Subject: Bench analyser for fuel oil stability

Hello,

We are a new company that tests marine fuel for bunker suppliers and ship operators. Blended heavy fuels can drop their asphaltenes and block filters. We need an automated fuel oil stability analyser that works to ASTM D7112: each sample is thinned with xylene, then dosed with heptane until an optical signal shows that asphaltenes fall out. Pilot laboratories are waiting, so we want the first instruments with them soon, and expect to change details afterwards. We then plan on 50 a year.

It should run four samples unattended, each up to 50 mL with its solvents. Waxy oils must first melt on a surface at up to 100 °C, ready within 20 minutes of switching on. Solvent should flow at up to 0.4 mL/s, in steps no coarser than 0.2 mL. The oil circuit must stand 1.5 bar. Operators want to watch the test.

It stands in a fume hood. Closed up, and without its bottles, it must fit a space 650 mm wide, 550 mm deep and 500 mm high. Two people carry it by hand, so 45 kg at most. Solvent bottles of 10 kg together stand on top. Half a litre spilled inside must stay inside. People lean on open doors; allow 60 N at the handle.

The hood offers extraction of 45 m³/h through a hose of 40 mm bore. Solvents and waste run in 1/8 inch hoses. Mains is 110 or 230 V through an IEC C14 lead, 400 W at most, and results go to a computer by USB.

Regards

# The design

**What one run asks for**

Each sample is melted, closed, stirred, dosed with two solvents, circulated past an optical cell and drained. A cup with room for splashing needs about twice the 50 mL charge. Mine is 32 mm deep, 61 mm across inside at the floor and 67.6 mm at the rim, so it holds 104 mL.

The other loads are 60 N on the open door, 100 N on the top, 1.5 bar in the oil circuit, and half the weight at each side when two people lift.

**Four cups, one head**

Four fixed stations would need four stirrers and four sets of tubes. One head over a row of four 75 mm rims would have to travel at least 225 mm sideways, dragging its hoses. I move the cups instead: a 201 mm disc brings each one under a head that only rises and falls. From indexing height to a sealed cup is 46 mm, about 3 s at 15 mm/s.

The lid needs about 31 N to seal. If the cups hung in the disc, that push would act 62 mm off the spindle and tilt it. So the cups stand on the hot plate, and the disc's 70 mm openings only push them round. This also gives the shortest heat path.

Sliding 0.25 kg of cups at a friction of 0.3 takes 0.25 × 9.81 × 0.3 × 0.062 = 0.05 N m, plus the shaft seal's drag. A NEMA 17 stepper through 20 and 80 tooth pulleys is rated at 0.7 N m on the disc. Two 6001 bearings carry the shaft.

**Heat**

The aluminium plate is 202 mm across and 22 mm thick, about 1.9 kg. Warming it by 80 K takes 1.9 × 900 × 80 = 137 kJ, or 9 minutes at 250 W before losses. Phenolic pillars keep the heat from the deck. A self-holding cut-out opens at 110 °C. Heptane boils at 98 °C, so the controller must let plate and cup cool before dosing; how long that takes is still to be worked out.

**Pressing a lid 134 mm from its guides**

The lift sits behind the chamber's back wall, away from oil, so the head hangs 134 mm in front of the guide rods. A plain bush 55 mm long would lock at a friction of 55 / (2 × 134) = 0.2, too near for comfort. Long ball bushes on two 10 mm rods avoid that.

An 8 × 2 lead screw holds its position unpowered. At 30 % efficiency, 80 N needs 80 × 2 / (2π × 0.3) = 85 N mm. Carriage and head weigh about 2 kg, so lifting takes some 20 N plus friction.

Two springs let the head float by 5 mm and, with its weight, set the sealing force, so it depends little on where the motor stops. A sensor on the arm sees the head land. On an empty place it sees nothing, and no solvent is dosed.

A sealed cup may stick to the lid. The suction tube is therefore sprung: it stands on the cup floor with 3 to 5 N, to hold the cup down while the seal peels off; whether that frees a seal sticky with oil is to be tested. This needs no separate stripper over the cups.

The stirrer motor sits inside the head tube, in line with the shaft. At 600 rpm and 30 mN m it gives 1.9 W of its 4 W.

**Pumping xylene and asphaltenes**

Peristaltic tubing swells in xylene, and syringes need valves that asphaltenes foul. I buy four valveless ceramic piston pumps: xylene, heptane, circulation and drain. One turn gives 0.1 mL, and 300 rpm gives 0.5 mL/s. Hoses are PTFE, 3.2 mm outside and 1.6 mm inside. Tubes, lid and cell block are 316 stainless.

**Seeing flocs in black oil**

Light sent through heavy fuel is mostly absorbed. I look at scattered light instead, through a right-angle prism that closes a cavity 0.8 mm deep. Lamp and photodiode look in at 45° from below and above. Both bores also lean 15° the same way, so the glint off the glass leaves 30° away from the photodiode's axis. At 1.5 bar the 315 mm² cavity pushes with 47 N against two M5 screws.

**Vapour, spills and electrics**

A stainless bulkhead parts the chamber from the electrical bay, and a fan blows into the bay. Hoses cross the bay in a welded duct without a joint. The exhaust tube starts just above the pan's rim, where heavy vapour lies. The chamber is about 23 L, so 45 m³/h (12.5 L/s) changes its air every 2 s. The door has no seal; its gaps let the air in.

The floor is a welded pan. Its free area of 0.089 m² and 8 mm front lip hold 0.7 L.

Most wires run behind the bulkhead, below the pan or above the ceiling. Each pin-out has its own kind of plug on the controller, so no lead fits a socket of another voltage. The door switch stops the motors, stirrer and heater.

**A case to carry, lean on and look into**

Four aluminium posts join floor and top plates, and their grooves hold front and side panels. Each side handle is rated for 200 N; half of 38 kg is 186 N. Treated as a simple beam over 336 mm, the 3 × 26 mm bow sees about 50 MPa. For carrying, each handle must pass four times its share of a 39.4 kg pilot instrument, 773 N. With its lower edge rounded, the bow then sees about 200 MPa, under the 240 MPa at which 6061-T6 yields; its arms and screws must pass a pull of 773 N before release.

The door is 5 mm toughened glass. A stay stops it at 105°. There, 60 N at 450 mm from the hinge acts on the stay over a lever of 101 mm: 270 N. Its bracket is bonded over 100 × 30 mm, a mean of 0.09 MPa; I estimate 0.4 MPa at the worst edge.

The tray on top is HDPE, with a recess 20 mm deep for the bottles.

**Making fifty a year, the first ones soon**

No part needs an injection mould, and most changes are a new cutting file:

- Front and rear panels, walls and deck are laser-cut and, where needed, folded. Flat patterns and equal bend radii keep them simple.
- Most lift and head parts are milled or turned, with the seats for both guide rods cut in one set-up.
- Shoes, side feet and clips are sintered PA12.
- Cups are spun, so their walls taper and their corners are round.
- The tray is vacuum-formed, with 3° of draft outside and 10° in the recess.
- Posts, side panels, side rails and the door handle are sawn from extrusions. For the pilot instruments they are milled from solid, dearer and about 1.4 kg heavier; the dies wait until the details settle.

Motors, pumps, bearings, shaft seals, prism, heater and supply are bought.

**Assembly and service**

The bulkhead is fitted out on the bench and screwed to the floor plate. Walls, ceiling, lift and head follow. The carousel slides in from the front as one unit, then the case closes round it.

A cover below the chamber opens the way to belt, heater and amplifier. One set screw frees the propeller and another the lid, so lid and shaft seal come off downward.

**Check against the brief**

- ASTM D7112 result: to be tested with a reference oil.
- Four samples unattended, 50 mL each: four cups of 104 mL hold them; carry-over from one to the next is to be tested.
- 100 °C within 20 minutes: 9 minutes without losses; to be tested.
- 0.4 mL/s and 0.2 mL steps: met, 0.5 mL/s and 0.1 mL a turn.
- 1.5 bar: the cell's screws hold it, 47 N on two M5 that each yield only near 3 kN or above; joints to be tested.
- View of the test: partly met. A door window 422 mm wide shows head and cups, but not the oil under the closed lid. Behind grey glass, in a closed case, they would stand in the dark, so a 2 W LED lamp shines down through a 36 mm hole in the ceiling. A glass pane is sealed over the hole, and the lamp is fed from the fused 24 V side. Must operators see the oil too?
- Size: met, 585 × 464 × 453 mm over handles and unions. The 86 mm left in depth is tight for the 40 mm hose, so a 90° elbow, not in the model yet, must come in the box; with a bend radius of 40 mm it reaches about 60 mm back.
- Mass: met, 38 kg, or 39.4 kg with milled posts.
- 10 kg on top: not shown yet. Stress and sag of the tray's liner over the 430 × 200 mm window in the top plate must be worked out for 100 N, then tested.
- Half a litre spilled: met, 0.7 L on a level bench.
- 60 N on the door: open until an adhesive is chosen that bears 0.4 MPa on glass in solvent vapour; then to be tested.
- Connections for extraction, hoses, C14 and USB: met, with a 40 mm tube, three 1/8 inch unions, a C14 inlet and a USB B socket; how well the vapour is drawn off is to be tested.
- Mains and 400 W: 390 W at nominal voltage, but missed at 10 % above it, where the heater takes 303 W and the whole about 443 W. The controller must therefore not heat while the pumps run. At nominal voltage the heater takes 250 W; the 24 V side is fused at 5 A, so 120 W, or about 140 W at the mains. A 110 V instrument takes a 110 V heater.
- 50 a year: met by the chosen processes. First instruments soon: open until the milled parts, the new stirrer motor, the airflow switch and the relief valves have delivery dates.

Weak spots, all still open:

- There is no relief valve. A pump can build far more than 1.5 bar before it stalls, so a blocked line may leak first, and the waste hose must stay open. Each pump needs one, from outlet to inlet, fully open by 1.5 bar; whether asphaltenes jam it has to be tested. A blocked pump then keeps turning instead of stalling, so the controller stops the run when doses leave the optical signal unchanged; whether that also shows a half-blocked line is open.
- The stirrer's DC motor works near solvent vapour inside a closed tube that isn't explosion-proof. Safety there rests on the extraction. A brushless motor certified for this vapour must replace it, perhaps in a wider head tube, and an airflow switch in the exhaust, certified likewise, must stop heating, dosing and stirring when extraction fails. The model below still lacks the changes asked for here, and isn't released until motor, airflow switch, relief valves, heater control, door bond, tray liner and handles are settled.
- The open door reaches about 470 mm forward, so the hood's sash must be up. Do your hoods allow that while cups are changed?

design.py (build123d, millimetres) builds the pieces and their assembly, and ends with product, the parts list, where each made piece names the folder of its shop programs. Its other words: bodies: what moves as one, the first standing still; joins: how the copies of a body hold; joints: a tree, each at 0 in the pose drawn; holds_by: the pair that keeps a setting, or hand, or load; stops: copies that meet at the end of a range; loops: pins that close a linkage; couples: gears, screws, belts and cables; followers: pushed along until they touch; springs: their two ends; cables: drawn only; order: each copy with the way it comes from, and how far; show: about six seconds of the product at work; comes_out: pulls right out; along: threaded on before the wire is fixed; yearly: how many are made in a year; spec: the ratings, loads, sizes and flows of such a product; drives: what moves each axis; tools: tool points with their payload; unit: two parts of one bought reducer or screw. Part 1 of 5:

FILE: design.py
"""Automated fuel oil stability analyser: a four-cup carousel on a hot plate, a lifting stirrer head
four ceramic piston pumps and a prism detector, in a 19-inch instrument case with a glass door."""

import functools
import math

from build123d import *


# ---------------------------------------------------------------- standard sizes
PITCH = {2.5: 0.45, 3: 0.5, 4: 0.7, 5: 0.8, 6: 1.0, 8: 0.75}  # ISO metric coarse; M8 is fine
CLEAR = {3: 3.4, 4: 4.5, 5: 5.5, 6: 6.6}  # ISO 273 medium
CLOSE = {4: 4.3, 5: 5.3}  # ISO 273 fine, in the joints between head and carousel
DOWEL_D, DOWEL_LENGTH = 4, 10  # ISO 2338
CLINCH = {3: (4.2, 6.3, 1.5), 4: (5.4, 7.9, 2)}  # self-clinching nuts: hole, across, high
CLINCH_HOLE, SMALL_CLINCH_HOLE, STANDOFF_HOLE, STANDOFF_H = CLINCH[4][0], CLINCH[3][0], 4.2, 10  # M3 clinch standoff
PIN_GRIP, RING_GRIP, SHAFT_GRIP = 0.02, 0.015, 0.005  # interference of dowels, and of bearings in N7 seats and on k5 shafts
SEAL_GRIP, LIP_GRIP = 0.2, 0.1  # of lip seals, in their seats and on their shafts
NEMA_SIDE, NEMA_HOLES, NEMA_PILOT, NEMA_SHAFT, NEMA_LENGTH = 42.3, 31, 22, 5, 40  # NEMA 17
MAIN_BEARING = (12, 28, 8)  # 6001: bore, outside, width
STIR_BEARING = (4, 13, 5)  # 624
BUSH = (10, 19, 55)  # LM10LUU
TUBE_D, TUBE_WALL, PORT_M, PORT_DEPTH, PASSAGE_D = 3.2, 0.8, 6, 6, 1.6  # 1/8 inch tube in M6 fittings
THICK, THIN = 2, 1.5  # sheet; the inside radius of a bend equals the thickness
FLANGE = 22  # outside width of a screwed flange
SQUEEZE, SPONGE_SQUEEZE = 0.2, 0.3  # of solid and of sponge rubber seals
SIDES = (1, -1)

# ---------------------------------------------------------------- case
CASE_X, CASE_FRONT, CASE_REAR = 272, -213, 192
POST_X, POST_R = 246, 26
FOOT_H, RAIL_T, RAIL_W = 5, 8, 40
PAD_T, FOOT_IN, FOOT_BEVEL, FOOT_COUNTERBORE = 1, 10, 3, (8.5, 3)
CORNER_D, CORNER_SHANK, CORNER_COUNTERBORE = 18, 13, (10.5, 3.5)  # feet under the posts
BASE_Z = FOOT_H + RAIL_T
POST_Z, POST_TOP = BASE_Z + THICK, 425
POST_H = POST_TOP - POST_Z
SIDE_FRONT, SIDE_REAR, POST_LEG = -182, 155, -150
PANEL_X, PANEL_T, GROOVE, REAR_GROOVE, GROOVE_PLAY = 267, 3, 5, 7, 0.6  # the rear groove takes up 2 either way in the panel's width
BAND_END, RIB_W, RIB_H = -129, 2, 0.6
FRONT_PORT, REAR_PORT = (257, -198), (257, 173)  # screw ports of the posts
POST_HOLE_D, POST_HOLE_Y, POST_HOLE_Z = 5.5, 175, (30, 59, 207, 236)
BLOCK_Y, BLOCK_W, BLOCK_T, CLIP_H = (-111, 12, 135), 32, 1.2, 14
SIDE_RAIL_X, SIDE_RAIL_OUT, FOOT_SCREW_X, SHOE_PROUD = POST_X, 273, 263, 0.8
RAIL_FRONT, RAIL_SCREW_X, RAIL_SCREW_IN = -216.5, (-228, -110, 110, 228), 33
PLATE_X, PLATE_FRONT = PANEL_X - 0.3, -194
BASE_SCREW_X, BASE_SCREW_Y = 251, (-130, -40, 50, 105)
GRIP_Y, GRIP_SPAN, GRIP_Z, GRIP_H, GRIP_END, GRIP_OUT = 7, 336, 342, 26, 6, 20.5
GRIP_ARM_W, GRIP_ARM_T, GRIP_TOP, GRIP_SCREW_Z = 30, 5, 408, 397
GRIP_POCKET = (130, 3, 8, 2)  # the fingers pass between bow and case: length, wall, corner radius, radius of the lip
GRIP_SLOT = (17, 10, 2.5)
GRIP_SCREW_Y = (GRIP_Y - GRIP_SPAN / 2, GRIP_Y + GRIP_SPAN / 2)
TRAY_Z, TRAY_TOP, TRAY_WALL, TRAY_DRAFT, TAPE_T = 411, 453, 2.8, 3, 1.5
LINER_Z, LINER_X, LINER_Y, TRAY_STUD_X, TRAY_STUD_Y = POST_TOP + THICK, 242, (-208, 186), 170, (-200, 170)
TOP_WINDOW, TOP_WINDOW_Y, REAR_TOP = (430, 200, 10), -65, TRAY_Z - 1  # the rear panel passes under the tray's skirt
TRAY_BUTTON, TRAY_PLAY, TRAY_BUTTONS = (24, 3, 12), 2, [(s * 190, y) for y in (-105, 130) for s in SIDES]  # head, its height, shank; room to expand
TRAY_UNDER = LINER_Z + THIN + TAPE_T
TRAY_PLAN = [(273.5, -220.5, 26), (283, -115, 400), (280.5, 200, 14)]  # right half: x, y, corner radius
RECESS_PLAN = [(259, -206, 16), (267, -115, 380), (265, 185, 9)]
RECESS_DRAFT, RIM_R, RECESS_R = 10, 6, 5
NOTCH_Y, NOTCH_Z, NOTCH_RUN = (-84, 122), 428, 20
DOOR_NOTCH_X, DOOR_NOTCH_Z = 247, 420

# ---------------------------------------------------------------- door and front
DOOR_X, DOOR_Z, DOOR_H, DOOR_Y, GLASS_T, MASK_T = 243, 214.5, 395, -215, 5, 0.5
DOOR_BACK = DOOR_Y + GLASS_T + MASK_T
WINDOW = [(-211, 303), (-211, 169), (-24, 169), (-8, 148), (211, 148), (211, 303)]
PIVOT_X, PIVOT_Y, DOOR_OPEN = -226, -211.5, 105
PIVOT_D, PIVOT_LENGTH, PIVOT_SEAT, PIVOT_FLANGE = 5, 8, 6, (10, 0.5)  # flanged bush, ISO 3547
CAP_SPAN, CAP_D, CAP_T, CAP_BOSS, GLASS_HOLE, WASHER_T = 340, 30, 9, 8, 11, 1
CAP_Z = (DOOR_Z - CAP_SPAN / 2, DOOR_Z + CAP_SPAN / 2)
LEAF_W, LEAF_T, LEAF_TAB, LEAF_NOSE, LEAF_TAIL = 30, 4, 2.5, PIVOT_Y - DOOR_Y, 11
LEAF_REACH, CAP_REACH = (DOOR_H - CAP_SPAN) / 2 + WASHER_T, WASHER_T * (1 - SQUEEZE) + GLASS_T + MASK_T
PULL_X, PULL_W, PULL_OUT, PULL_H, PULL_SCREWS = 224, 25, 21, 120, 80
STRIKE_W, STRIKE_T, STRIKE_H, STRIKE_OFF, MAGNET_D, MAGNET_T, MAGNET_SUNK = 25, 6, 100, 6, 10, 3, 0.1
STAY_OUT, STAY_LENGTH, STAY_W, STAY_T, STAY_Y, STAY_Z = 120, 330, 12, 6, -201, BASE_Z + WASHER_T  # 60 N on the handle pulls it with 270 N
STAY_X, STAY_BUSH_D, STAY_SLOT, SILL_LIP, STAY_LEG, STAY_PLAY = PIVOT_X + STAY_OUT, 7, (7.3, 14.4), 3.6, 5, 0.2
DISC_SPRING = (7.2, 14, 0.35, 0.8)  # DIN 2093 C 14: bore, outside, thickness, free height
STAY_BUSH_BORE, STAY_PIVOT_HOLE = 5.3, STAY_BUSH_D + 0.1
STAY_BRACKET, STAY_WEB = (100, 15, 30), 2.5
LAMP_X, LAMP_Z, LAMP_D, LAMP_HOLE = 203, 360, 19, 16
FRONT_Y, FRONT_X, FRONT_TOP = -192, POST_X + GROOVE - 0.5, POST_TOP - RAIL_T
OPENING_X, OPENING_TOP, PAN_OPENING_X = 222, 310, 229
HATCH, HATCH_Z, HATCH_LAP, HATCH_SCREWS = (360, 90, 6), 77, (14, 10), (374, 76)  # to belt, heater and amplifier

# ---------------------------------------------------------------- chamber
WALL_X, CHAMBER_Z, BACK_Y, CEILING_Z = 237, 140, 88, 316
BAY_Y, WALL_FRONT = BACK_Y + THICK, FRONT_Y + THICK
BULKHEAD_X, LEDGE_Y = 260, (-145, 70)
SCREW_IN = BASE_SCREW_X - WALL_X  # from a flange's outer face to its screws
WALL_SCREW_Z, CEILING_SCREW_Y, PAN_SCREW_Y, BULKHEAD_SCREW_X = (60, 170, 280), (-120, 45), (-140, 40), (-180, 0, 180)
BACK_SCREW_X, BACK_SCREW_Z = 229, 176
PAN_RIM, PAN_LIP, PAN_GAP, PAN_SEAL = 12, 8, 2, (3, 8)  # the sponge strip is squeezed into the gap
PAN_X, PAN_REAR, PAN_SHOULDER, PAN_NOSE = WALL_X - PAN_GAP - 2 * THIN, BACK_Y - PAN_GAP - 2 * THIN, -184, (195, -201.5)
PAN_BRACKET, PAN_STUD_IN, PAN_STUD_Y, PAN_SLOT, PAN_WASHER = (-160, 60, 28), 19, (-110, 10), (9, 6), (4.3, 12, 1.6)  # bracket: front, rear, width
DUCT_AT, DUCT_W, DUCT_H, DUCT_FRONT, DUCT_REAR = (200, 250), 40, 80, BACK_Y - 3, CASE_REAR + THICK + 2  # box section 80 x 40 x 1.5
FRONT_BEAD = (3, 4, 15)  # sealant under the pan's nose: wide, high; length of each corner's fill
EXHAUST_AT, EXHAUST_D, EXHAUST_REAR = (195, 174), 40, DUCT_REAR + 28  # tube 40 x 1.5 for a hose of 40 bore
UNION_Y, UNION_PITCH, UNION_YOKE_W, UNION_YOKE_LAP = 212, 20, 16, 12
REAR_UNIONS = [(DUCT_AT[0], DUCT_AT[1] + k * UNION_PITCH) for k in (1, 0, -1)]  # xylene, heptane, waste
CATCH_D, REED_Z, CEILING_HOLE = 12, 100, 47
CHAMBER_LAMP_AT, CHAMBER_LAMP, PANE, PANE_HOLE = (0, -145), (40, 10), (50, 3), 36  # lamp and pane: across, high

# ---------------------------------------------------------------- carousel
CAROUSEL_Y, PLACES, PLACE_R = -83, 4, 62
HEAD_Y = CAROUSEL_Y + PLACE_R
RING_D, RING_BORE, RING_TOP, SKIRT_D = 232, 203, 152, 210
RING_SCREW_R, RING_SCREW_COUNT, RING_LAND_D, RING_GASKET_T = 108.5, 8, 223, 3
DISC_D, DISC_T, OPENING_D, MARK_R, MARK_D, MARK_SINK, MARK_ANGLE = 201, 4, 70, 92, 4, 6, 23
CUP_T, CUP_FLOOR_R, CUP_RIM_R, CUP_DEPTH, CUP_FLANGE_R, CUP_ROUND = 0.6, 30.5, 33.8, 32, 37.5, 1.8  # 104 mL
CUP_FLOAT = 7  # the cup stands on the hot plate, and the fingers get under its rim
HOT_Z, HOT_T, HOT_D, HOT_COLLAR_D, HOT_COLLAR_H = RING_TOP + CUP_FLOAT - CUP_DEPTH, 22, RING_BORE - 1, 30, 6
HOT_UNDER = HOT_Z - HOT_T
WELL_SEAL, WELL_GROOVE_W, WELL_GROOVE_DOWN, WELL_LAP = (198, 3), 4, 4.5, 8  # O-ring 198 x 3 between hot plate and ring
WELL_GROOVE_D = RING_BORE - 2 * WELL_SEAL[1] * (1 - SQUEEZE)
HEATER_D, HEATER_LENGTH, HEATER_DEPTH, HEATER_UP, PROBE_D, PROBE_LENGTH, PROBE_ANGLE = 10, 60, 70, 8.5, 4, 35, 78
CUTOUT_AT, HOT_EARTH_AT, HOT_SET_R = (-26, PLACE_R), (-30, 88), 80
MAIN_SEAL, STIR_SEAL = (12, 22, 5), (4, 11, 4)  # bore, outside, width
DECK_Z, DECK_T, DECK_X, DECK_W, MOTOR_SLIDE = 61, 5, (-185, 85), 150, 6
DECK_TOP = DECK_Z + DECK_T
PILLAR_D, PILLARS = 16, [(x, s * (DECK_W / 2 - 12)) for x in (DECK_X[0] + 12, DECK_X[1] - 12) for s in SIDES]
INSULATOR_D, INSULATORS = 16, [(a * 53, b * 53) for a in SIDES for b in SIDES]
HOUSING_H, HOUSING_D, HOUSING_PILOT, HOUSING_FLANGE, HOUSING_FLANGE_T, HOUSING_SCREWS = 33, 38, 36, 62, 8, 35
SHAFT_Z, SHAFT_TOP, SHAFT_COLLAR, FLAT = 40.8, 146, (16, 3), 0.5
PULLEY_Z, PULLEY_H, BELT_PITCH, BELT_W, BELT_T, SMALL_TEETH, LARGE_TEETH = 42, 16, 2, 6, 0.63, 20, 80  # GT2
PULLEY_SET_Z, MOTOR_X = PULLEY_Z + 12.5, -148.8  # centres for a belt of 400
HUB_Z, HUB_D, HUB_FLANGE, HUB_SPIGOT, HUB_PIN_R, HUB_PIN_D, HUB_SET_Z = 134, 26, 40, 18, 16.5, 3, 138
KNOB_D, KNOB_H, KNOB_SEAT = 35, 6, (11, 1)
HOME_R, FLAG_W, FLAG_FLAT, FLAG_WASHER = 38, 10, 2, (4.3, 15, 1.25)
FORK_SCREWS, FORK_EAR, FORK_BEAM = 19, 3, 9  # slotted optical sensor

# ---------------------------------------------------------------- lift
LIFT_Y, ROD_X, ROD_LENGTH, LEAD_D, LEAD, LEAD_LENGTH = 113, 32, 170, 8, 2, 150
LIFT_FOOT_Z, LIFT_BLOCK_T, LIFT_HALF, LIFT_SCREW_X = 239, 14, 48, 40
ARM_Z, ARM_T, ARM_HALF, ARM_SCREWS = 368, 20, 31, [(a * 18, b * 11) for a in SIDES for b in SIDES]
ARM_TOP, ARM_COUNTERBORE = ARM_Z + ARM_T, (9.5, 6)
ARM_DOWELS, LIFT_DOWEL_X = [(s * 18, 0) for s in SIDES], 28
CARRIAGE_HALF, CARRIAGE_DEPTH, CARRIAGE_H = 46, 34, BUSH[2] + 3
CARRIAGE_Z = ARM_Z - CARRIAGE_H
LIFT_RANGE, OVERTRAVEL, WORKING_OVERTRAVEL = (-40, 8), 5, 2
YOKE_Z = ARM_TOP + LIFT_RANGE[1]
NUT_D, NUT_FLANGE, NUT_FLANGE_T, NUT_SCREW_R = 10.2, 22, 3.5, 8  # Tr8x2 flange nut
LIMIT_X, LIFT_FLAG_Z, LIFT_FLAG_SCREWS = 60, 323, [(12, 0), (-12, 0)]
LIMIT_Z = (LIFT_FLAG_Z + FLAG_W / 2 + LIFT_RANGE[1] - 1, LIFT_FLAG_Z - FLAG_W / 2 + LIFT_RANGE[0] + 0.5)
HEAD_BUSH = (32, 36, 20)  # PTFE-lined wrapped bush, ISO 3547
SLEEVE_D, SLEEVE_SEAT, SLEEVE_BORE, SLEEVE_Z, SLEEVE_TOP = 44, 40, 34, ARM_Z - 40, ARM_TOP - 0.5
GUIDE_X, GUIDE_D, GUIDE_LENGTH, COLLAR_T, COLLAR_D = 25, 6, 25, 8, 44  # ISO 7379 shoulder screws
COLLAR_SET_ANGLES, LANDING_R, TONGUE_W, TONGUE_T = (225, 315), 29.5, 3, 3.5  # the tongue cuts the landing sensor's beam from 1 of overtravel
SPRING_D, SPRING_WIRE, SPRING_COILS, SPRING_FREE, SPRING_FITTED = 9, 0.9, 6, 22.5, GUIDE_LENGTH - COLLAR_T

# ---------------------------------------------------------------- head
LID_Z, LID_T, LID_D, BOSS_D, BOSS_TOP = 198, 4, 72, 27, 219
LID_SEAL_T, LID_SEAL_BORE, LID_SEAL_SEAT = 2, 62, 63  # the seal is stretched into a groove 2 deep
LID_SPIGOT, LID_PILOT_D, LID_PILOT_H, LID_NOSE_D = 6.5, 67, 0.5, 62  # its cone draws in a cup that stands 3 off centre, and leaves it 0.3
STROKE = LID_Z - LID_SEAL_T * (1 - SPONGE_SQUEEZE) - HOT_Z - CUP_T - CUP_DEPTH  # springs and weight, less the suction tube's spring, squeeze the seal with 31 N
PORT_R, PORT_ANGLE = 26, 27
VENT_D, LID_TUBE_TOP, LID_TUBE_HOLE = 1.5, 12, TUBE_D + 0.1
LID_THREAD, LID_TAP, LID_FLOOR, FERRULE_D = 5, 6.5, 8, 4.7  # M6 flat-bottom ports for flangeless ferrules
NECK_Z, NECK_D, NECK_TOP, NECK_FLANGE_T, SPIGOT_D, SPIGOT_H = 208, 17, 254, 3, 23, 12
HEAD_D, HEAD_BORE, HEAD_SLIDE_D = 34, 28, HEAD_BUSH[0]
HEAD_Z = NECK_TOP + NECK_FLANGE_T
HEAD_SCREW_UP, LID_SET_Z = 4, 215.5
NECK_BORE, LID_BORE = 10, 5
MOTOR_CUP_H, MOTOR_CUP_T, STIR_MOTOR, STIR_MOTOR_HOLES, STIR_MOTOR_PILOT = 36, 3, (25, 45), 17, 7
COUPLING_Z, COUPLING_D, COUPLING_H, COUPLING_SET = HEAD_Z + SPIGOT_H + 0.5, 11, 17, (4, 13)
BLADE_Z, BLADE_SPAN, BLADE_W, BLADE_T, BLADE_ANGLE = HOT_Z + CUP_T + STROKE + 3, 37, 8, 1, 30
STIR_TOP = COUPLING_Z + COUPLING_H / 2 - 0.5
STIR_BODY_D, STIR_SLIP_D, STIR_END_D, STIR_CONE, STIR_SEAT, STIR_FLOAT = 4.8, 3.99, 2.97, 2, 13.01, 0.2  # the outer rings slide in H7 seats
BLADE_HUB_H, BLADE_BORE, BLADE_SET_UP = 6, 3, 3.5
DOSING_DEPTH, RETURN_DEPTH, RETURN_END, TUBE_BEND = 12, 22, 5, 12
SUCTION_PUSH, SUCTION_TRAVEL, SUCTION_SLANT = 3, 6, 20  # a sealed cup pushes the sprung tube in by 3, the bare hot plate by 5.4 at most
SUCTION_DEPTH = LID_Z - STROKE - HOT_Z - CUP_T + SUCTION_PUSH
SUCTION_COLLAR, SUCTION_COLLAR_Z = (5.4, 3), LID_Z + LID_T - LID_FLOOR  # across, high; it rests on its port's floor
SUCTION_SPRING_D, SUCTION_WIRE, SUCTION_COILS, SUCTION_FREE, SUCTION_FITTED = 4.6, 0.5, 14, 21.5, 16  # 3.1 N at rest, 4.8 N in a sealed cup
SUCTION_M, SUCTION_RELIEF, SUCTION_BORES = 8, (7, 1.5), (5.6, 4.9)  # the guide's thread and its relief; rooms for collar and spring
SUCTION_GUIDE_AF, SUCTION_GUIDE_H, SUCTION_UNION_H, SUCTION_SOCKET = 9, 15, 18, 8
SUCTION_UNION_Z = LID_Z + LID_T + SUCTION_GUIDE_H + 1

# ---------------------------------------------------------------- pumps, tee and detector
PUMP_X, PUMP_Z, PUMP_PILOT, PUMP_FLANGE, PUMP_SCREWS = 108, (258, 188), 54, 60, 48
PUMP_PORT_OUT, PUMP_PORT_X, PUMP_LENGTH, PUMP_FITTING, PUMP_CAP_SCREWS = 83, 14, 100, 23, 23
PUMP_MOTOR_AT, PUMP_MOTOR_LENGTH = 26, 48
PUMPS = {"xylene pump": (-PUMP_X, PUMP_Z[0]), "heptane pump": (PUMP_X, PUMP_Z[0]), "circulation pump": (-PUMP_X, PUMP_Z[1]), "drain pump": (PUMP_X, PUMP_Z[1])}
REVERSED_PUMPS = ("heptane pump", "circulation pump")  # they deliver to the left and the other two to the right, so they turn the other way
TEE_Z, TEE_D, TEE_T, TEE_PORT_OUT, TEE_ANGLES, TEE_SCREW_X, TEE_FITTING = 190, 62, 30, 20, (90, 200, 340), 14, 12
TEE_RECESS = (8, 1)
TEE_THREAD, TEE_TAP, TEE_FLOOR = 12, 13.5, 15.5  # M6 flat-bottom ports
CELL_Z, CELL_H, CELL_W, CELL_Y, CELL_T, HOLDER_T, COVER_T = 214, 88, 32, -97, 22, 34, 3
CELL_X, CELL_PORTS, CELL_SCREWS, CELL_GASKET_T = CELL_W / 2 - WALL_X, 20, 72, 2
HOLDER_Y = CELL_Y + CELL_T
CAVITY_W, CAVITY_DEPTH, CELL_GROOVE_W, PRISM_SUNK, BOND_T = 11, 0.8, 3, 0.4, 0.05  # the blocks meet metal to metal, clear of the glass
CELL_POCKET, CELL_GROOVE = CAVITY_DEPTH - PRISM_SUNK, CELL_GASKET_T * (1 - SQUEEZE) - PRISM_SUNK
PRISM_LEG, PRISM_LENGTH, SEAT_OUT, EYE_D, EYE_DEPTH, APERTURE_D = 25, 25, 38, 5.1, 9, 3
PRISM_INDEX, EYE_SKEW, EYE_SPOT = 1.515, 15, (6, 1)  # N-BK7; both bores lean toward the wall, from a spot face
HOLDER_SCREWS, COVER_SCREW_Z, WIRE_HOLES = [(8, s * 26) for s in SIDES], 10, [(29.5, s * 31) for s in SIDES]
UNION_X, BRACKET_Y, BRACKET_H, BRACKET_SCREWS = -195, -64, 50, [(14, s * 19) for s in SIDES]
LID_FITTING, CELL_FITTING, UNION_NUT = 26, 13, 15
HOSE_SOCKET, HOSE_NUT_CAP = 6, 2

# ---------------------------------------------------------------- seats and clearances
MAGNET_SEAT, PROBE_HOLE, DISC_PIN_HOLE, GUIDE_HOLE = MAGNET_D + 0.1, PROBE_D + 0.1, HUB_PIN_D + 0.1, CLEAR[GUIDE_D]
MOTOR_SEAT, STIR_MOTOR_SEAT, NUT_SEAT, STOP_COLLAR_BORE = NEMA_PILOT + 0.1, STIR_MOTOR_PILOT + 0.1, NUT_D + 0.1, BUSH[0] + 0.1
DOWEL_SEAT, DOWEL_HOLE = DOWEL_D - PIN_GRIP, DOWEL_D + 0.03
SPACER_BORE, COUPLING_BORE = MAIN_BEARING[0] + 0.2, STIR_BEARING[0] + 0.03
HOUSING_BORE, HOT_BORE, BUSH_STOP_BORE, YOKE_BORE, ARM_NUT_ROOM, ARM_ROD_ROOM, KEY_HOLE = 24, 14, 14, 11, 24, 12, 5
ARM_WINDOW, PRISM_RELIEF_D, PRISM_RELIEF_IN = (36, 36, 10), 7, 3

# ---------------------------------------------------------------- electrics
BOARD_T, BOARD_AT, BOARD_SIZE = 1.6, (-128, 84), (200, 100)
BOARD_HOLES = [(u, s * 45) for u in (-95, 0, 95) for s in SIDES]
SOCKETS = {  # middle of each socket, seen from the parts' side
    "drain pump": (-78, 41), "heptane pump": (-48, 41), "carousel": (-18, 41), "lift": (18, 41), "xylene pump": (48, 41), "circulation pump": (78, 41),
    "supply": (-88, -22), "heater": (-80, -42), "stirrer": (-68, -42), "fan": (-56, -42), "lamp": (-44, -42), "door": (-32, -42), "probe": (-20, -42), "chamber lamp": (-8, -42),
    "amplifier": (16, -42), "home": (32, -42), "top": (46, -42), "bottom": (60, -42),
    "xylene pump index": (-40, -26), "circulation pump index": (-26, -26), "heptane pump index": (-12, -26), "drain pump index": (2, -26), "landing": (16, -26), "usb": (99, -16)}
AMP_AT, AMP_SIZE = (-148, 90), (56, 40)
AMP_HOLES = [(a * 23, b * 15) for a in SIDES for b in SIDES]
AMP_SOCKETS = {"controller": (-8, -12), "emitter": (10, -12), "photodiode": (10, 12)}
SUPPLY_AT, SUPPLY_SIZE, SUPPLY_SCREWS = (150, 84), (159, 97, 30), 78
RELAY_AT, RELAY_SIZE, RELAY_SCREWS = (20, 66), (45, 58, 23), 47.6
INLET_AT, INLET_CUT, INLET_SCREWS = (130, 70), (28, 48), 40  # IEC 60320 C14
USB_AT, USB_CUT, USB_SCREWS = (-190, 70), (13, 12), 28
FAN_AT, FAN_SIDE, FAN_T, FAN_SCREWS = (-150, 350), 80, 25, 71.5
VENT_AT, VENT_SLOT, VENT_COUNT, VENT_PITCH = (-40, 85), (60, 4), 18, 9
EARTH_AT, PANEL_EARTH_AT, BULKHEAD_EARTH_AT, FRONT_EARTH_AT, SIDE_EARTH_AT = (195, 140), (195, 110), (56, 62), (214, 56), (135, 56)
EARTH_BAR_AT, EARTH_BAR, EARTH_BAR_SCREWS, EARTH_WAYS, EARTH_WAY_PITCH = (84, 144), (70, 9, 8), 60, 7, 7
EARTH_RIB, LUG_T, LOCK_T, TIE_UP = (7, 12), 0.8, 0.5, 4.5
GROMMET_BORE, GROMMET_HOLE, SMALL_GROMMET = 10, 14, (3.5, 6)
BULKHEAD_GROMMETS = {"drive": (-15, 45), "signal": (-15, 100), "mains": (35, 112), "above": (-90, 345)}
WALL_GROMMET = (-75, 90)


# ---------------------------------------------------------------- features
UP, DOWN, RIGHT, LEFT, BACK, FRONT = (0, 0, 1), (0, 0, -1), (1, 0, 0), (-1, 0, 0), (0, 1, 0), (0, -1, 0)
BASE = (Align.CENTER, Align.CENTER, Align.MIN)
CUT = Mode.SUBTRACT


def polar(r, angle):
    return r * math.cos(math.radians(angle)), r * math.sin(math.radians(angle))


def square(side, x=0, y=0):
    return [(x + a * side / 2, y + b * side / 2) for a in SIDES for b in SIDES]


def slab(x0, x1, y0, y1, z0, z1, mode=Mode.ADD):
    with Locations(((x0 + x1) / 2, (y0 + y1) / 2, (z0 + z1) / 2)):
        Box(abs(x1 - x0), abs(y1 - y0), abs(z1 - z0), mode=mode)


def rod(spots, way, d, length, mode=Mode.ADD):
    with Locations(*[Plane(p, z_dir=way) for p in spots]):
        Cylinder(d / 2, length, align=BASE, mode=mode)


def drill(spots, way, d, depth, point=False):
    """Holes from the spots along way; a blind one may end in the drill's 118 degree point."""
    rod(spots, way, d, depth, CUT)
    if point:
        with Locations(*[Plane(Vector(p) + Vector(way) * depth, z_dir=way) for p in spots]):
            Cone(d / 2, 0, 0.3 * d, align=BASE, mode=CUT)


def tap(spots, way, m, depth):
    """Blind threads, with the core hole two pitches deeper."""
    drill(spots, way, m, depth)
    drill(spots, way, m - PITCH[m], depth + 2 * PITCH[m], point=True)


def flat_port(spots, way, m, tapped, floor):
    """Flat-bottom ports."""
    drill(spots, way, m, tapped)
    drill(spots, way, m - PITCH[m], floor)


def ream(spots, way, d, depth):
    """Blind seats, with room for the reamer's lead below them."""
    drill(spots, way, d, depth)
    drill(spots, way, round(d - 0.2, 1), depth + 1.5, point=True)


def revolved(profile, mode=Mode.ADD):
    """Turns an outline of (radius, z) about the z axis."""
    with BuildSketch(Plane.XZ) as section:
        Polygon(*profile, align=None)
    revolve(section.sketch, Axis.Z, mode=mode)


def outline(corners, plane=Plane.XY):
    """A face through corners (u, v) or (u, v, radius)."""
    with BuildSketch(plane) as sketch:
        Polygon(*[c[:2] for c in corners], align=None)
        for u, v, r in (c for c in corners if len(c) > 2):
            fillet(sketch.vertices().sort_by_distance((u, v, 0))[0], r)
    return sketch.sketch


def both_halves(corners):
    return [*corners, *[(-c[0], *c[1:]) for c in reversed(corners)]]


def flange(at, out, up, width, leg, t, angle=90):
    """A bent flange. at: the middle of the sheet's edge, on the face that is inside the bend; leg: its flat length."""
    plane = Plane(at, x_dir=out, z_dir=Vector(out).cross(Vector(up)))
    arc = lambda r, a: Vector(0, t) + Vector(*polar(r, a - 90))
    run = Vector(*polar(leg, angle))
    with BuildSketch(plane) as section:
        with BuildLine():
            ThreePointArc(arc(t, 0), arc(t, angle / 2), arc(t, angle))
            Polyline(arc(t, angle), arc(t, angle) + run, arc(2 * t, angle) + run, arc(2 * t, angle))
            ThreePointArc(arc(2 * t, angle), arc(2 * t, angle / 2), arc(2 * t, 0))
            Line(arc(2 * t, 0), arc(t, 0))
        make_face()
    extrude(section.sketch, width / 2, both=True)


def mirrored(right):
    with BuildPart() as left:
        add(right)
        mirror(about=Plane.YZ, mode=Mode.REPLACE)
    return left.part


# ---------------------------------------------------------------- case
POST_THREAD = 13
FRONT_POST_PLAN = [
    (POST_X, CASE_FRONT), (CASE_X, CASE_FRONT, POST_R - 0.5), (CASE_X, SIDE_FRONT),
    (PANEL_X + PANEL_T + GROOVE_PLAY, SIDE_FRONT), (PANEL_X + PANEL_T + GROOVE_PLAY, SIDE_FRONT - GROOVE), (PANEL_X, SIDE_FRONT - GROOVE),
    (PANEL_X, POST_LEG, 1), (POST_X, POST_LEG, 1), (POST_X, FRONT_Y + THICK + GROOVE_PLAY), (POST_X + GROOVE, FRONT_Y + THICK + GROOVE_PLAY),
    (POST_X + GROOVE, FRONT_Y), (POST_X, FRONT_Y)]
FRONT_POST_VOID = (POST_X + 3.5, PANEL_X - 6.5, FRONT_Y + 6, POST_LEG - 3.5)
REAR_POST_PLAN = [
    (POST_X, SIDE_REAR, 1), (PANEL_X, SIDE_REAR), (PANEL_X, SIDE_REAR + REAR_GROOVE), (PANEL_X + PANEL_T + GROOVE_PLAY, SIDE_REAR + REAR_GROOVE),
    (PANEL_X + PANEL_T + GROOVE_PLAY, SIDE_REAR), (CASE_X, SIDE_REAR),
    *[(CASE_X - d, y + s) for y in (POST_HOLE_Y - 11, POST_HOLE_Y + 11) for d, s in ((0, -1), (0.6, -1), (0.6, 1), (0, 1))],
    (CASE_X, CASE_REAR, 2), (POST_X, CASE_REAR, 1)]
REAR_POST_VOIDS = [(POST_X + 3.5, PANEL_X - 4, SIDE_REAR + 3.5, REAR_PORT[1] - 5.5), (POST_X + 3.5, CASE_X - 7, REAR_PORT[1] + 5.5, CASE_REAR - 5)]
REAR_SCREW_X, REAR_SCREW_Z = 256, (45, 220, 375)


def void(x0, x1, y0, y1):
    return outline([(x0, y0, 2), (x1, y0, 2), (x1, y1, 2), (x0, y1, 2)])


def post_section(plan, voids, port):
    with BuildSketch() as section:
        add(outline(plan))
        for room in voids:
            add(void(*room), mode=CUT)
        with Locations(port):
            Circle((5 - PITCH[5]) / 2, mode=CUT)
    return section.sketch


def make_right_front_post():
    with BuildPart() as post:
        extrude(post_section(FRONT_POST_PLAN, [FRONT_POST_VOID], FRONT_PORT), POST_H, dir=UP)
        drill([(*FRONT_PORT, 0)], UP, 5, POST_THREAD)
        drill([(*FRONT_PORT, POST_H)], DOWN, 5, POST_THREAD)
        drill([(PANEL_X, GRIP_SCREW_Y[0], GRIP_SCREW_Z - POST_Z)], LEFT, 5, 9)
    return post.part


def make_left_front_post():
    return mirrored(make_right_front_post())


def make_right_rear_post():
    with BuildPart() as post:
        extrude(post_section(REAR_POST_PLAN, REAR_POST_VOIDS, REAR_PORT), POST_H, dir=UP)
        drill([(*REAR_PORT, 0)], UP, 5, POST_THREAD)
        drill([(*REAR_PORT, POST_H)], DOWN, 5, POST_THREAD)
        drill([(CASE_X, POST_HOLE_Y, z - POST_Z) for z in POST_HOLE_Z], LEFT, POST_HOLE_D, 5, point=True)
        tap([(CASE_X, GRIP_SCREW_Y[1], GRIP_SCREW_Z - POST_Z)], LEFT, 5, 9)
        drill([(REAR_SCREW_X, CASE_REAR, z - POST_Z) for z in REAR_SCREW_Z], FRONT, 4, 8)
    return post.part


def make_left_rear_post():
    return mirrored(make_right_rear_post())


RIB_Y = sorted(y + s * (BLOCK_W + RIB_W + 0.4) / 2 for y in BLOCK_Y for s in SIDES)[1:]
SIDE_PANEL_PLAN = [
    (0, SIDE_FRONT - GROOVE + 0.5), (PANEL_T, SIDE_FRONT - GROOVE + 0.5), (PANEL_T, SIDE_FRONT + 0.3), (CASE_X - PANEL_X, SIDE_FRONT + 0.3),
    (CASE_X - PANEL_X, BAND_END - 2), (PANEL_T, BAND_END),
    *[(PANEL_T + h, y + s * RIB_W / 2) for y in RIB_Y for h, s in ((0, -1), (RIB_H, -0.5), (RIB_H, 0.5), (0, 1))],
    (PANEL_T, SIDE_REAR + GROOVE - 0.5), (0, SIDE_REAR + GROOVE - 0.5),
    *[(-h * EARTH_RIB[0], SIDE_EARTH_AT[0] + s * EARTH_RIB[1] / 2) for h, s in ((0, 1), (1, 1), (1, -1), (0, -1))]]


def make_right_side_panel():
    with BuildPart() as panel:
        extrude(outline(SIDE_PANEL_PLAN), POST_H, dir=UP)
        drill([(0, GRIP_SCREW_Y[0], GRIP_SCREW_Z - POST_Z)], RIGHT, CLEAR[5], 6)
        tap([(-EARTH_RIB[0], SIDE_EARTH_AT[0], SIDE_EARTH_AT[1] - POST_Z)], RIGHT, 4, 6)
    return panel.part


def make_left_side_panel():
    return mirrored(make_right_side_panel())


SIDE_RAIL_SECTION = [(SIDE_RAIL_X, 0), (SIDE_RAIL_OUT - 1, 0), (SIDE_RAIL_OUT, 1), (SIDE_RAIL_OUT, RAIL_T + 1), (SIDE_RAIL_OUT - 1, RAIL_T + THICK),
                     (PANEL_X, RAIL_T + THICK), (PANEL_X, RAIL_T), (SIDE_RAIL_X, RAIL_T)]


def make_right_side_rail():
    with BuildPart() as rail:
        extrude(outline(SIDE_RAIL_SECTION, Plane.XZ.offset(-SIDE_FRONT)), SIDE_REAR - SIDE_FRONT, dir=BACK)
        drill([(BASE_SCREW_X, y, 0) for y in BASE_SCREW_Y], UP, 4, RAIL_T)
        drill([(FOOT_SCREW_X, y, 0) for y in BLOCK_Y], UP, 4, RAIL_T)
    return rail.part


def make_left_side_rail():
    return mirrored(make_right_side_rail())


def rail_bar():
    slab(-POST_X, POST_X, 0, RAIL_W, 0, RAIL_T)
    drill([(x, RAIL_SCREW_IN, 0) for x in RAIL_SCREW_X], UP, 4, RAIL_T)
    drill([(PIVOT_X, PIVOT_Y - RAIL_FRONT, 0)], UP, PIVOT_SEAT, RAIL_T)


def make_cross_rail():
    """Flat bar; one lies over the door, and one under the rear edge."""
    with BuildPart() as rail:
        rail_bar()
        drill([(s * TRAY_STUD_X, TRAY_STUD_Y[0] - RAIL_FRONT, 0) for s in SIDES], UP, CLEAR[4], RAIL_T)
    return rail.part


def stay_slider(angle):
    """Where the stay's far end lies in the sill, with the door open by an angle."""
    behind, (c, s) = STAY_Y - PIVOT_Y, polar(1, angle)
    return PIVOT_X + STAY_OUT * c + behind * s + math.sqrt(STAY_LENGTH ** 2 - (behind * (1 - c) + STAY_OUT * s) ** 2)


def make_sill():
    """The rail under the door; the end of its stepped slot stops the stay."""
    start, end = round(stay_slider(DOOR_OPEN) + (STAY_SLOT[0] - STAY_BUSH_D) / 2, 2), stay_slider(0) + 3
    with BuildPart() as sill:
        rail_bar()
        for width, depth in zip(STAY_SLOT, (RAIL_T, RAIL_T - SILL_LIP)):
            with BuildSketch():
                with Locations(((start + end) / 2, STAY_Y - RAIL_FRONT)):
                    SlotCenterToCenter(end - start, width)
            extrude(amount=depth, mode=CUT)
    return sill.part


def shoe(plan, port, plate_room):
    with BuildPart() as part:
        extrude(outline(plan), RAIL_T + THICK, dir=UP)
        chamfer(part.edges().group_by(Axis.Z)[0], 1.2)
        extrude(outline(plate_room, Plane.XY.offset(RAIL_T)), THICK, dir=UP, mode=CUT)
        drill([(*port, 0)], UP, CORNER_SHANK + 0.4, RAIL_T)
    return part.part


def make_right_front_shoe():
    x, y = CASE_X + SHOE_PROUD, CASE_FRONT - SHOE_PROUD
    return shoe([(POST_X, y), (x, y, POST_R - 1), (x, SIDE_FRONT), (POST_X, SIDE_FRONT)], FRONT_PORT,
                [(POST_X - 1, CASE_FRONT + 4), (PANEL_X, CASE_FRONT + 4, 18), (PANEL_X, SIDE_FRONT + 1), (POST_X - 1, SIDE_FRONT + 1)])


def make_left_front_shoe():
    return mirrored(make_right_front_shoe())


def make_right_rear_shoe():
    y = CASE_REAR + THICK
    return shoe([(POST_X, SIDE_REAR), (SIDE_RAIL_OUT, SIDE_REAR), (SIDE_RAIL_OUT, y, 3), (POST_X, y)], REAR_PORT,
                [(POST_X - 1, SIDE_REAR - 1), (PANEL_X, SIDE_REAR - 1), (PANEL_X, CASE_REAR), (POST_X - 1, CASE_REAR)])


def make_left_rear_shoe():
    return mirrored(make_right_rear_shoe())


def make_corner_foot():
    """Its shank passes through the shoe to the floor plate, so that the post's screw clamps metal alone."""
    r, shank, under, top = CORNER_D / 2, CORNER_SHANK / 2, FOOT_H - PAD_T, BASE_Z - PAD_T
    with BuildPart() as foot:
        revolved([(CLEAR[5] / 2, 0), (r - 0.3, 0), (r, 0.3), (r, under), (shank, under), (shank, top - 0.5), (shank - 0.5, top), (CLEAR[5] / 2, top)])
        drill([(0, 0, 0)], UP, *CORNER_COUNTERBORE)
    return foot.part


def make_corner_pad():
    return make_ring(CORNER_COUNTERBORE[0], CORNER_D - 0.6, PAD_T)


def make_foot():
    """Wraps the lower edge of the side rail; the origin is under its screw."""
    out = SIDE_RAIL_OUT - FOOT_SCREW_X
    with BuildPart() as foot:
        extrude(outline([(-FOOT_IN, PAD_T), (out - FOOT_BEVEL, PAD_T), (out + BLOCK_T, FOOT_H - 1), (out + BLOCK_T, POST_Z), (out, POST_Z), (out, FOOT_H), (-FOOT_IN, FOOT_H)],
                        Plane.XZ), BLOCK_W / 2, both=True)
        drill([(0, 0, 0)], UP, CLEAR[4], FOOT_H)
        drill([(0, 0, 0)], UP, *FOOT_COUNTERBORE)
    return foot.part


def make_foot_pad():
    with BuildPart() as pad:
        slab(-FOOT_IN, SIDE_RAIL_OUT - FOOT_SCREW_X - FOOT_BEVEL, -BLOCK_W / 2, BLOCK_W / 2, 0, PAD_T)
        drill([(0, 0, 0)], UP, FOOT_COUNTERBORE[0], PAD_T)
    return pad.part


def make_top_clip():
    """Caps the side panel's upper edge; the origin is on that edge, at the panel's inner face."""
    with BuildPart() as clip:
        slab(0, PANEL_T + BLOCK_T, -BLOCK_W / 2, BLOCK_W / 2, 0, THICK)
        slab(PANEL_T, PANEL_T + BLOCK_T, -BLOCK_W / 2, BLOCK_W / 2, -CLIP_H, 0)
    return clip.part


GRIP_HALF, GRIP_RISE = (GRIP_SPAN + GRIP_ARM_W) / 2, GRIP_TOP - GRIP_Z
GRIP_FACE = both_halves([(GRIP_HALF, 0), (GRIP_HALF, GRIP_RISE, 4), (GRIP_HALF - GRIP_ARM_W, GRIP_RISE, 4), (GRIP_HALF - GRIP_ARM_W, GRIP_H, 5)])


def grip_bow():
    with BuildSketch() as bow:
        with BuildLine():
            Polyline((GRIP_END, -GRIP_HALF), (0, -GRIP_HALF), (0, GRIP_HALF), (GRIP_END, GRIP_HALF))
            ThreePointArc((GRIP_END, GRIP_HALF), (GRIP_OUT, 0), (GRIP_END, -GRIP_HALF))
        make_face()
    return bow.sketch


def finger_room():
    """The opening behind the bow, in plan; it runs out toward the case."""
    (length, wall, corner, _), rise = GRIP_POCKET, GRIP_OUT - GRIP_END
    middle, half = GRIP_OUT - wall, length / 2
    end = middle - rise * (half / GRIP_HALF) ** 2
    with BuildSketch() as room:
        with BuildLine():
            Polyline((end, -half), (-corner - 1, -half), (-corner - 1, half), (end, half))
            ThreePointArc((end, half), (middle, 0), (end, -half))
        make_face()
        fillet(room.vertices(), corner)
    return room.sketch


def make_side_handle():
    """A bowed bar hanging from two arms; x = 0 bears on the case."""
    length, _, _, lip = GRIP_POCKET
    screws = [(s * GRIP_SPAN / 2, GRIP_SCREW_Z - GRIP_Z) for s in SIDES]
    with BuildPart() as handle:
        extrude(grip_bow(), GRIP_H, dir=UP)
        extrude(outline(GRIP_FACE, Plane.YZ), GRIP_ARM_T, dir=RIGHT)
        extrude(finger_room(), GRIP_H, dir=UP, mode=CUT)
        fillet([edge for edge in handle.edges().group_by(Axis.Z)[0] if edge.bounding_box().size.Y < length and abs(edge.center().Y) < length / 2 + 1], lip)
        with BuildSketch(Plane.YZ.offset(GRIP_ARM_T)):
            with Locations(*screws):
                SlotOverall(*GRIP_SLOT[:2])
        extrude(amount=-GRIP_SLOT[2], mode=CUT)
        drill([(0, y, z) for y, z in screws], RIGHT, CLEAR[5], GRIP_ARM_T)
    return handle.part


@functools.cache
def tray_body(inset):
    """The tray as a solid, with every face moved in by inset; z = 0 is the skirt's lower edge."""
    height, floor = TRAY_TOP - TRAY_Z - inset, TRAY_UNDER + TRAY_WALL - TRAY_Z - inset
    with BuildSketch() as skirt:
        add(outline(both_halves(TRAY_PLAN)))
        if inset:
            offset(amount=-inset)
    with BuildSketch(Plane.XY.offset(height)) as mouth:
        add(outline(both_halves(RECESS_PLAN)))
        if inset:
            offset(amount=inset * (1 / math.cos(math.radians(RECESS_DRAFT)) - math.tan(math.radians(RECESS_DRAFT))))
    with BuildPart() as body:
        extrude(skirt.sketch, height, taper=TRAY_DRAFT)
        extrude(-mouth.sketch.face(), height - floor, taper=RECESS_DRAFT, mode=CUT)
        rim = body.faces().filter_by(Plane.XY).sort_by(Axis.Z)[-1]
        fillet(rim.outer_wire().edges(), RIM_R - inset)
        rim = body.faces().filter_by(Plane.XY).sort_by(Axis.Z)[-1]
        fillet(rim.inner_wires()[0].edges(), RECESS_R - inset)
        fillet(body.faces().filter_by(Plane.XY).sort_by(Axis.Z)[1].edges(), 2 + inset)
    return body.part


def make_tray():
    notch, (y0, y1) = NOTCH_Z - TRAY_Z, NOTCH_Y
    with BuildPart() as tray:
        add(tray_body(0))
        add(tray_body(TRAY_WALL), mode=CUT)
        extrude(outline([(y0, 0), (y0 + NOTCH_RUN, notch), (y1 - NOTCH_RUN, notch), (y1, 0)], Plane.YZ), 300, both=True, mode=CUT)
        slab(-DOOR_NOTCH_X, DOOR_NOTCH_X, CASE_FRONT - 20, CASE_FRONT + 3, 0, DOOR_NOTCH_Z - TRAY_Z, CUT)
    return tray.part

def make_tray_button():
    """Welded under the tray through a wide hole in the liner; z = 0 lies under the liner."""
    (head, high, shank), top = TRAY_BUTTON, THIN + TAPE_T
    return turned([(0, -high), (head / 2 - 0.5, -high), (head / 2, 0.5 - high), (head / 2, 0), (shank / 2, 0), (shank / 2, top), (0, top)])


# ---------------------------------------------------------------- door
PULL_SCREW_Z = (DOOR_Z - PULL_SCREWS / 2, DOOR_Z + PULL_SCREWS / 2)
DOOR_HOLES = [*[(PIVOT_X, z) for z in CAP_Z], *[(PULL_X, z) for z in PULL_SCREW_Z]]
STAY_BRACKET_Z, STAY_BUSH_H = STAY_Z + STAY_T + WASHER_T, WASHER_T + STAY_LEG + STAY_PLAY
SPRING_GAP = STAY_BUSH_H - 2 * WASHER_T - SILL_LIP  # 0.2 under the disc spring's free height, which gives 100 N


def door_leaf(thickness):
    """The door's outline, with y = 0 on its front and z = 0 at half height."""
    with BuildSketch(Plane.XZ) as leaf:
        RectangleRounded(2 * DOOR_X, DOOR_H, 3)
        with Locations(*[(x, z - DOOR_Z) for x, z in DOOR_HOLES]):
            Circle(GLASS_HOLE / 2, mode=CUT)
    extrude(leaf.sketch, thickness, dir=BACK)


def make_door_glass():
    with BuildPart() as glass:
        door_leaf(GLASS_T)
    return glass.part


def make_door_mask():
    length, _, height = STAY_BRACKET
    with BuildPart() as mask:
        door_leaf(MASK_T)
        extrude(outline([(x, z - DOOR_Z) for x, z in WINDOW], Plane.XZ), MASK_T, dir=BACK, mode=CUT)
        drill([(LAMP_X, 0, LAMP_Z - DOOR_Z)], BACK, LAMP_D + 3, MASK_T)
        with BuildSketch(Plane.XZ):
            with Locations((STAY_X, STAY_BRACKET_Z + height / 2 - DOOR_Z)):
                Rectangle(length + 1, height + 1)
        extrude(amount=MASK_T, dir=BACK, mode=CUT)
    return mask.part


CAP_PROFILE = [(0, CAP_T), (CAP_D / 2 - 1.5, CAP_T), (CAP_D / 2, CAP_T - 1.5), (CAP_D / 2, 0), (CAP_BOSS / 2, 0), (CAP_BOSS / 2, 0.3 - CAP_REACH), (CAP_BOSS / 2 - 0.3, -CAP_REACH), (0, -CAP_REACH)]
CAP_THREAD = 9.5


def make_hinge_cap():
    """Its boss reaches through a nylon sleeve in the glass and seats on the leaf, with the washer squeezed by a fifth."""
    with BuildPart() as cap:
        revolved(CAP_PROFILE)
        tap([(0, 0, -CAP_REACH)], UP, 5, CAP_THREAD)
    return cap.part


def make_cap_washer():
    with BuildPart() as washer:
        rod([(0, 0, 0)], UP, CAP_D - 2, WASHER_T)
        drill([(0, 0, 0)], UP, CAP_BOSS + 0.4, WASHER_T)
    return washer.part


def make_hinge_leaf():
    """Lies behind the door and reaches over its edge, where it ends in the pivot; the origin is where pivot and cap axes cross."""
    back, top = DOOR_BACK - PIVOT_Y, LEAF_REACH + LEAF_TAB
    with BuildPart() as leaf:
        extrude(outline(both_halves([(LEAF_W / 2, -LEAF_TAIL, 6), (LEAF_W / 2, top)]), Plane.XZ.offset(-back)), LEAF_T, dir=BACK)
        slab(-LEAF_W / 2, LEAF_W / 2, -LEAF_NOSE, back, LEAF_REACH, top)
        rod([(0, 0, top)], UP, PIVOT_D - 0.03, PIVOT_LENGTH)
        chamfer(leaf.edges().group_by(Axis.Z)[-1], 0.3)
        drill([(0, back, 0)], BACK, CLEAR[5], LEAF_T)
    return leaf.part


def make_edge_pad():
    """Hard rubber between the leaf's tab and the edge of the glass; it keeps the leaf from turning."""
    with BuildPart() as pad:
        slab(1 - LEAF_W / 2, LEAF_W / 2 - 1, -LEAF_NOSE, GLASS_T - LEAF_NOSE, LEAF_REACH - WASHER_T, LEAF_REACH)
    return pad.part


PULL_SECTION = [(-PULL_W / 2, 0, 1), (PULL_W / 2, 0, 1), (PULL_W / 2, -7, 1), (5, -7, 2), (5, 4 - PULL_OUT, 2), (PULL_W / 2, 4 - PULL_OUT, 1),
                (PULL_W / 2, -PULL_OUT, 1.5), (-PULL_W / 2, -PULL_OUT, 1.5)]


def make_door_handle():
    with BuildPart() as handle:
        extrude(outline(PULL_SECTION), PULL_H / 2, both=True)
        tap([(0, 0, z - DOOR_Z) for z in PULL_SCREW_Z], FRONT, 4, 10)
    return handle.part


def make_handle_gasket():
    with BuildPart() as gasket:
        slab(1 - PULL_W / 2, PULL_W / 2 - 1, 0, WASHER_T, 1 - PULL_H / 2, PULL_H / 2 - 1)
        drill([(0, 0, z - DOOR_Z) for z in PULL_SCREW_Z], BACK, CLEAR[4], WASHER_T)
    return gasket.part


def make_strike():
    """Clamps the handle through the glass and carries the magnet of the catch."""
    with BuildPart() as strike:
        slab(STRIKE_OFF - STRIKE_W / 2, STRIKE_OFF + STRIKE_W / 2, 0, STRIKE_T, -STRIKE_H / 2, STRIKE_H / 2)
        drill([(0, 0, z - DOOR_Z) for z in PULL_SCREW_Z], BACK, CLEAR[4], STRIKE_T)
        drill([(STRIKE_OFF, STRIKE_T, 0)], FRONT, MAGNET_SEAT, MAGNET_T + MAGNET_SUNK)
    return strike.part


def make_stay():
    """Pivots on the door at its origin, and slides in the sill at its other end."""
    with BuildPart() as stay:
        with BuildSketch():
            with Locations((STAY_LENGTH / 2, 0)):
                SlotCenterToCenter(STAY_LENGTH, STAY_W)
        extrude(amount=STAY_T)
        drill([(0, 0, 0), (STAY_LENGTH, 0, 0)], UP, 5, STAY_T)
    return stay.part


def make_stay_bush():
    """Clamped to the stay by its screw."""
    return make_ring(STAY_BUSH_BORE, STAY_BUSH_D, STAY_BUSH_H)


def make_stay_bracket():
    """Bonded to the bare glass, at 0.4 MPa when the door meets its stop; the origin is over the stay, on its pivot's axis."""
    (length, depth, height), back = STAY_BRACKET, DOOR_Y + GLASS_T - STAY_Y
    with BuildPart() as bracket:
        slab(-length / 2, length / 2, back, back + depth, 0, STAY_LEG)
        slab(-length / 2, length / 2, back, back + STAY_WEB, 0, height)
        drill([(0, 0, 0)], UP, STAY_PIVOT_HOLE, STAY_LEG)
    return bracket.part


CATCH_TIP = DOOR_BACK + STRIKE_T
CATCH_H = FRONT_Y - CATCH_TIP
CATCH_PROFILE = [(0, 0), (CATCH_D / 2, 0), (CATCH_D / 2, CATCH_H - 0.3), (CATCH_D / 2 - 0.3, CATCH_H), (0, CATCH_H)]
CATCH_AT, REED_AT = (PULL_X + STRIKE_OFF, DOOR_Z), (LAMP_X, REED_Z)


def make_door_post():
    """Magnetic steel; the strike lands on it, which spares the magnet."""
    with BuildPart() as post:
        revolved(CATCH_PROFILE)
        tap([(0, 0, 0)], UP, 4, 7.2)
    return post.part


# ---------------------------------------------------------------- panels and chamber
FRONT_SCREWS = [(x, CEILING_Z + SCREW_IN) for x in BULKHEAD_SCREW_X]
POST_PORTS = [(s * x, y) for x, y in (FRONT_PORT, REAR_PORT) for s in SIDES]
FRONT_RAIL_SCREWS = [(x, RAIL_FRONT + RAIL_SCREW_IN) for x in RAIL_SCREW_X]
REAR_RAIL_SCREWS = [(x, CASE_REAR - RAIL_SCREW_IN) for x in RAIL_SCREW_X]
BASE_SCREWS = [(s * BASE_SCREW_X, y) for s in SIDES for y in BASE_SCREW_Y]
BULKHEAD_SCREWS = [(x, BACK_Y + SCREW_IN) for x in BULKHEAD_SCREW_X]
HOME_SCREWS = [(HOME_R + s * FORK_SCREWS / 2, CAROUSEL_Y) for s in SIDES]
LIMIT_SCREWS = [(LIMIT_X + s * FORK_SCREWS / 2, z) for z in LIMIT_Z for s in SIDES]
WALL_SCREWS = [(s * BASE_SCREW_X, z) for s in SIDES for z in WALL_SCREW_Z]
CEILING_SCREWS = [(s * BASE_SCREW_X, y) for s in SIDES for y in CEILING_SCREW_Y]
LIFT_SCREWS = [(s * LIFT_SCREW_X, z + LIFT_BLOCK_T / 2) for s in SIDES for z in (LIFT_FOOT_Z, YOKE_Z)]
PUMP_SCREW_SPOTS = [p for x, z in PUMPS.values() for p in square(PUMP_SCREWS, x, z)]
TEE_SCREWS = [(s * TEE_SCREW_X, TEE_Z) for s in SIDES]
BOARD_SCREWS = [(BOARD_AT[0] - u, BOARD_AT[1] + v) for u, v in BOARD_HOLES]
AMP_SCREWS = [(AMP_AT[0] + u, AMP_AT[1] + v) for u, v in AMP_HOLES]
SUPPLY_SCREW_SPOTS = [(SUPPLY_AT[0] + s * SUPPLY_SCREWS / 2, SUPPLY_AT[1]) for s in SIDES]
RELAY_SCREW_SPOTS = [(RELAY_AT[0], RELAY_AT[1] + s * RELAY_SCREWS / 2) for s in SIDES]
REAR_SCREWS = [(s * REAR_SCREW_X, z) for s in SIDES for z in REAR_SCREW_Z]
INLET_SCREW_SPOTS = [(INLET_AT[0] + s * INLET_SCREWS / 2, INLET_AT[1]) for s in SIDES]
USB_SCREW_SPOTS = [(USB_AT[0] + s * USB_SCREWS / 2, USB_AT[1]) for s in SIDES]
RING_SCREWS = [polar(RING_SCREW_R, 360 * (k + 0.5) / RING_SCREW_COUNT) for k in range(RING_SCREW_COUNT)]
BACK_SCREWS, LIFT_DOWELS = [(s * BACK_SCREW_X, BACK_SCREW_Z) for s in SIDES], [(s * LIFT_DOWEL_X, LIFT_FOOT_Z + LIFT_BLOCK_T / 2) for s in SIDES]
PAN_STUDS, PAN_MIDDLE = [(s * (WALL_X - PAN_STUD_IN), y) for s in SIDES for y in PAN_STUD_Y], sum(PAN_BRACKET[:2]) / 2
PAN_SCREW_Z = CHAMBER_Z - SCREW_IN
HATCH_SCREW_SPOTS = [(a * HATCH_SCREWS[0] / 2, HATCH_Z + b * HATCH_SCREWS[1] / 2) for a in SIDES for b in SIDES]
FRONT_STUDS, REAR_STUDS = ([(s * TRAY_STUD_X, y) for s in SIDES] for y in TRAY_STUD_Y)
EARTH_BAR_SPOTS = [(EARTH_BAR_AT[0] + s * EARTH_BAR_SCREWS / 2, EARTH_BAR_AT[1]) for s in SIDES]


def flat(spots, z=0):
    return [(x, y, z) for x, y in spots]


def upright(spots, y=0):
    return [(x, y, z) for x, z in spots]


def case_plate(front, *rear):
    plan = [(POST_X + 1, front), (POST_X + 1, CASE_FRONT + 5), (PLATE_X, CASE_FRONT + 5, 18), (PLATE_X, CASE_REAR - 0.5, 2), *rear]
    extrude(outline(both_halves(plan)), THICK, dir=UP)
    drill(flat(POST_PORTS), UP, CLEAR[5], THICK)
    drill(flat(FRONT_RAIL_SCREWS), UP, CLEAR[4], THICK)


def make_floor_plate():
    with BuildPart() as plate:
        case_plate(PLATE_FRONT)
        drill(flat(REAR_RAIL_SCREWS + BASE_SCREWS), UP, CLEAR[4], THICK)
        drill(flat(BULKHEAD_SCREWS), UP, CLOSE[4], THICK)
        drill([(x, CAROUSEL_Y + y, 0) for x, y in PILLARS], UP, CLOSE[5], THICK)
        drill(flat(HOME_SCREWS + EARTH_BAR_SPOTS), UP, SMALL_CLINCH_HOLE, THICK)
        drill(flat([EARTH_AT]), UP, 4, THICK)
    return plate.part
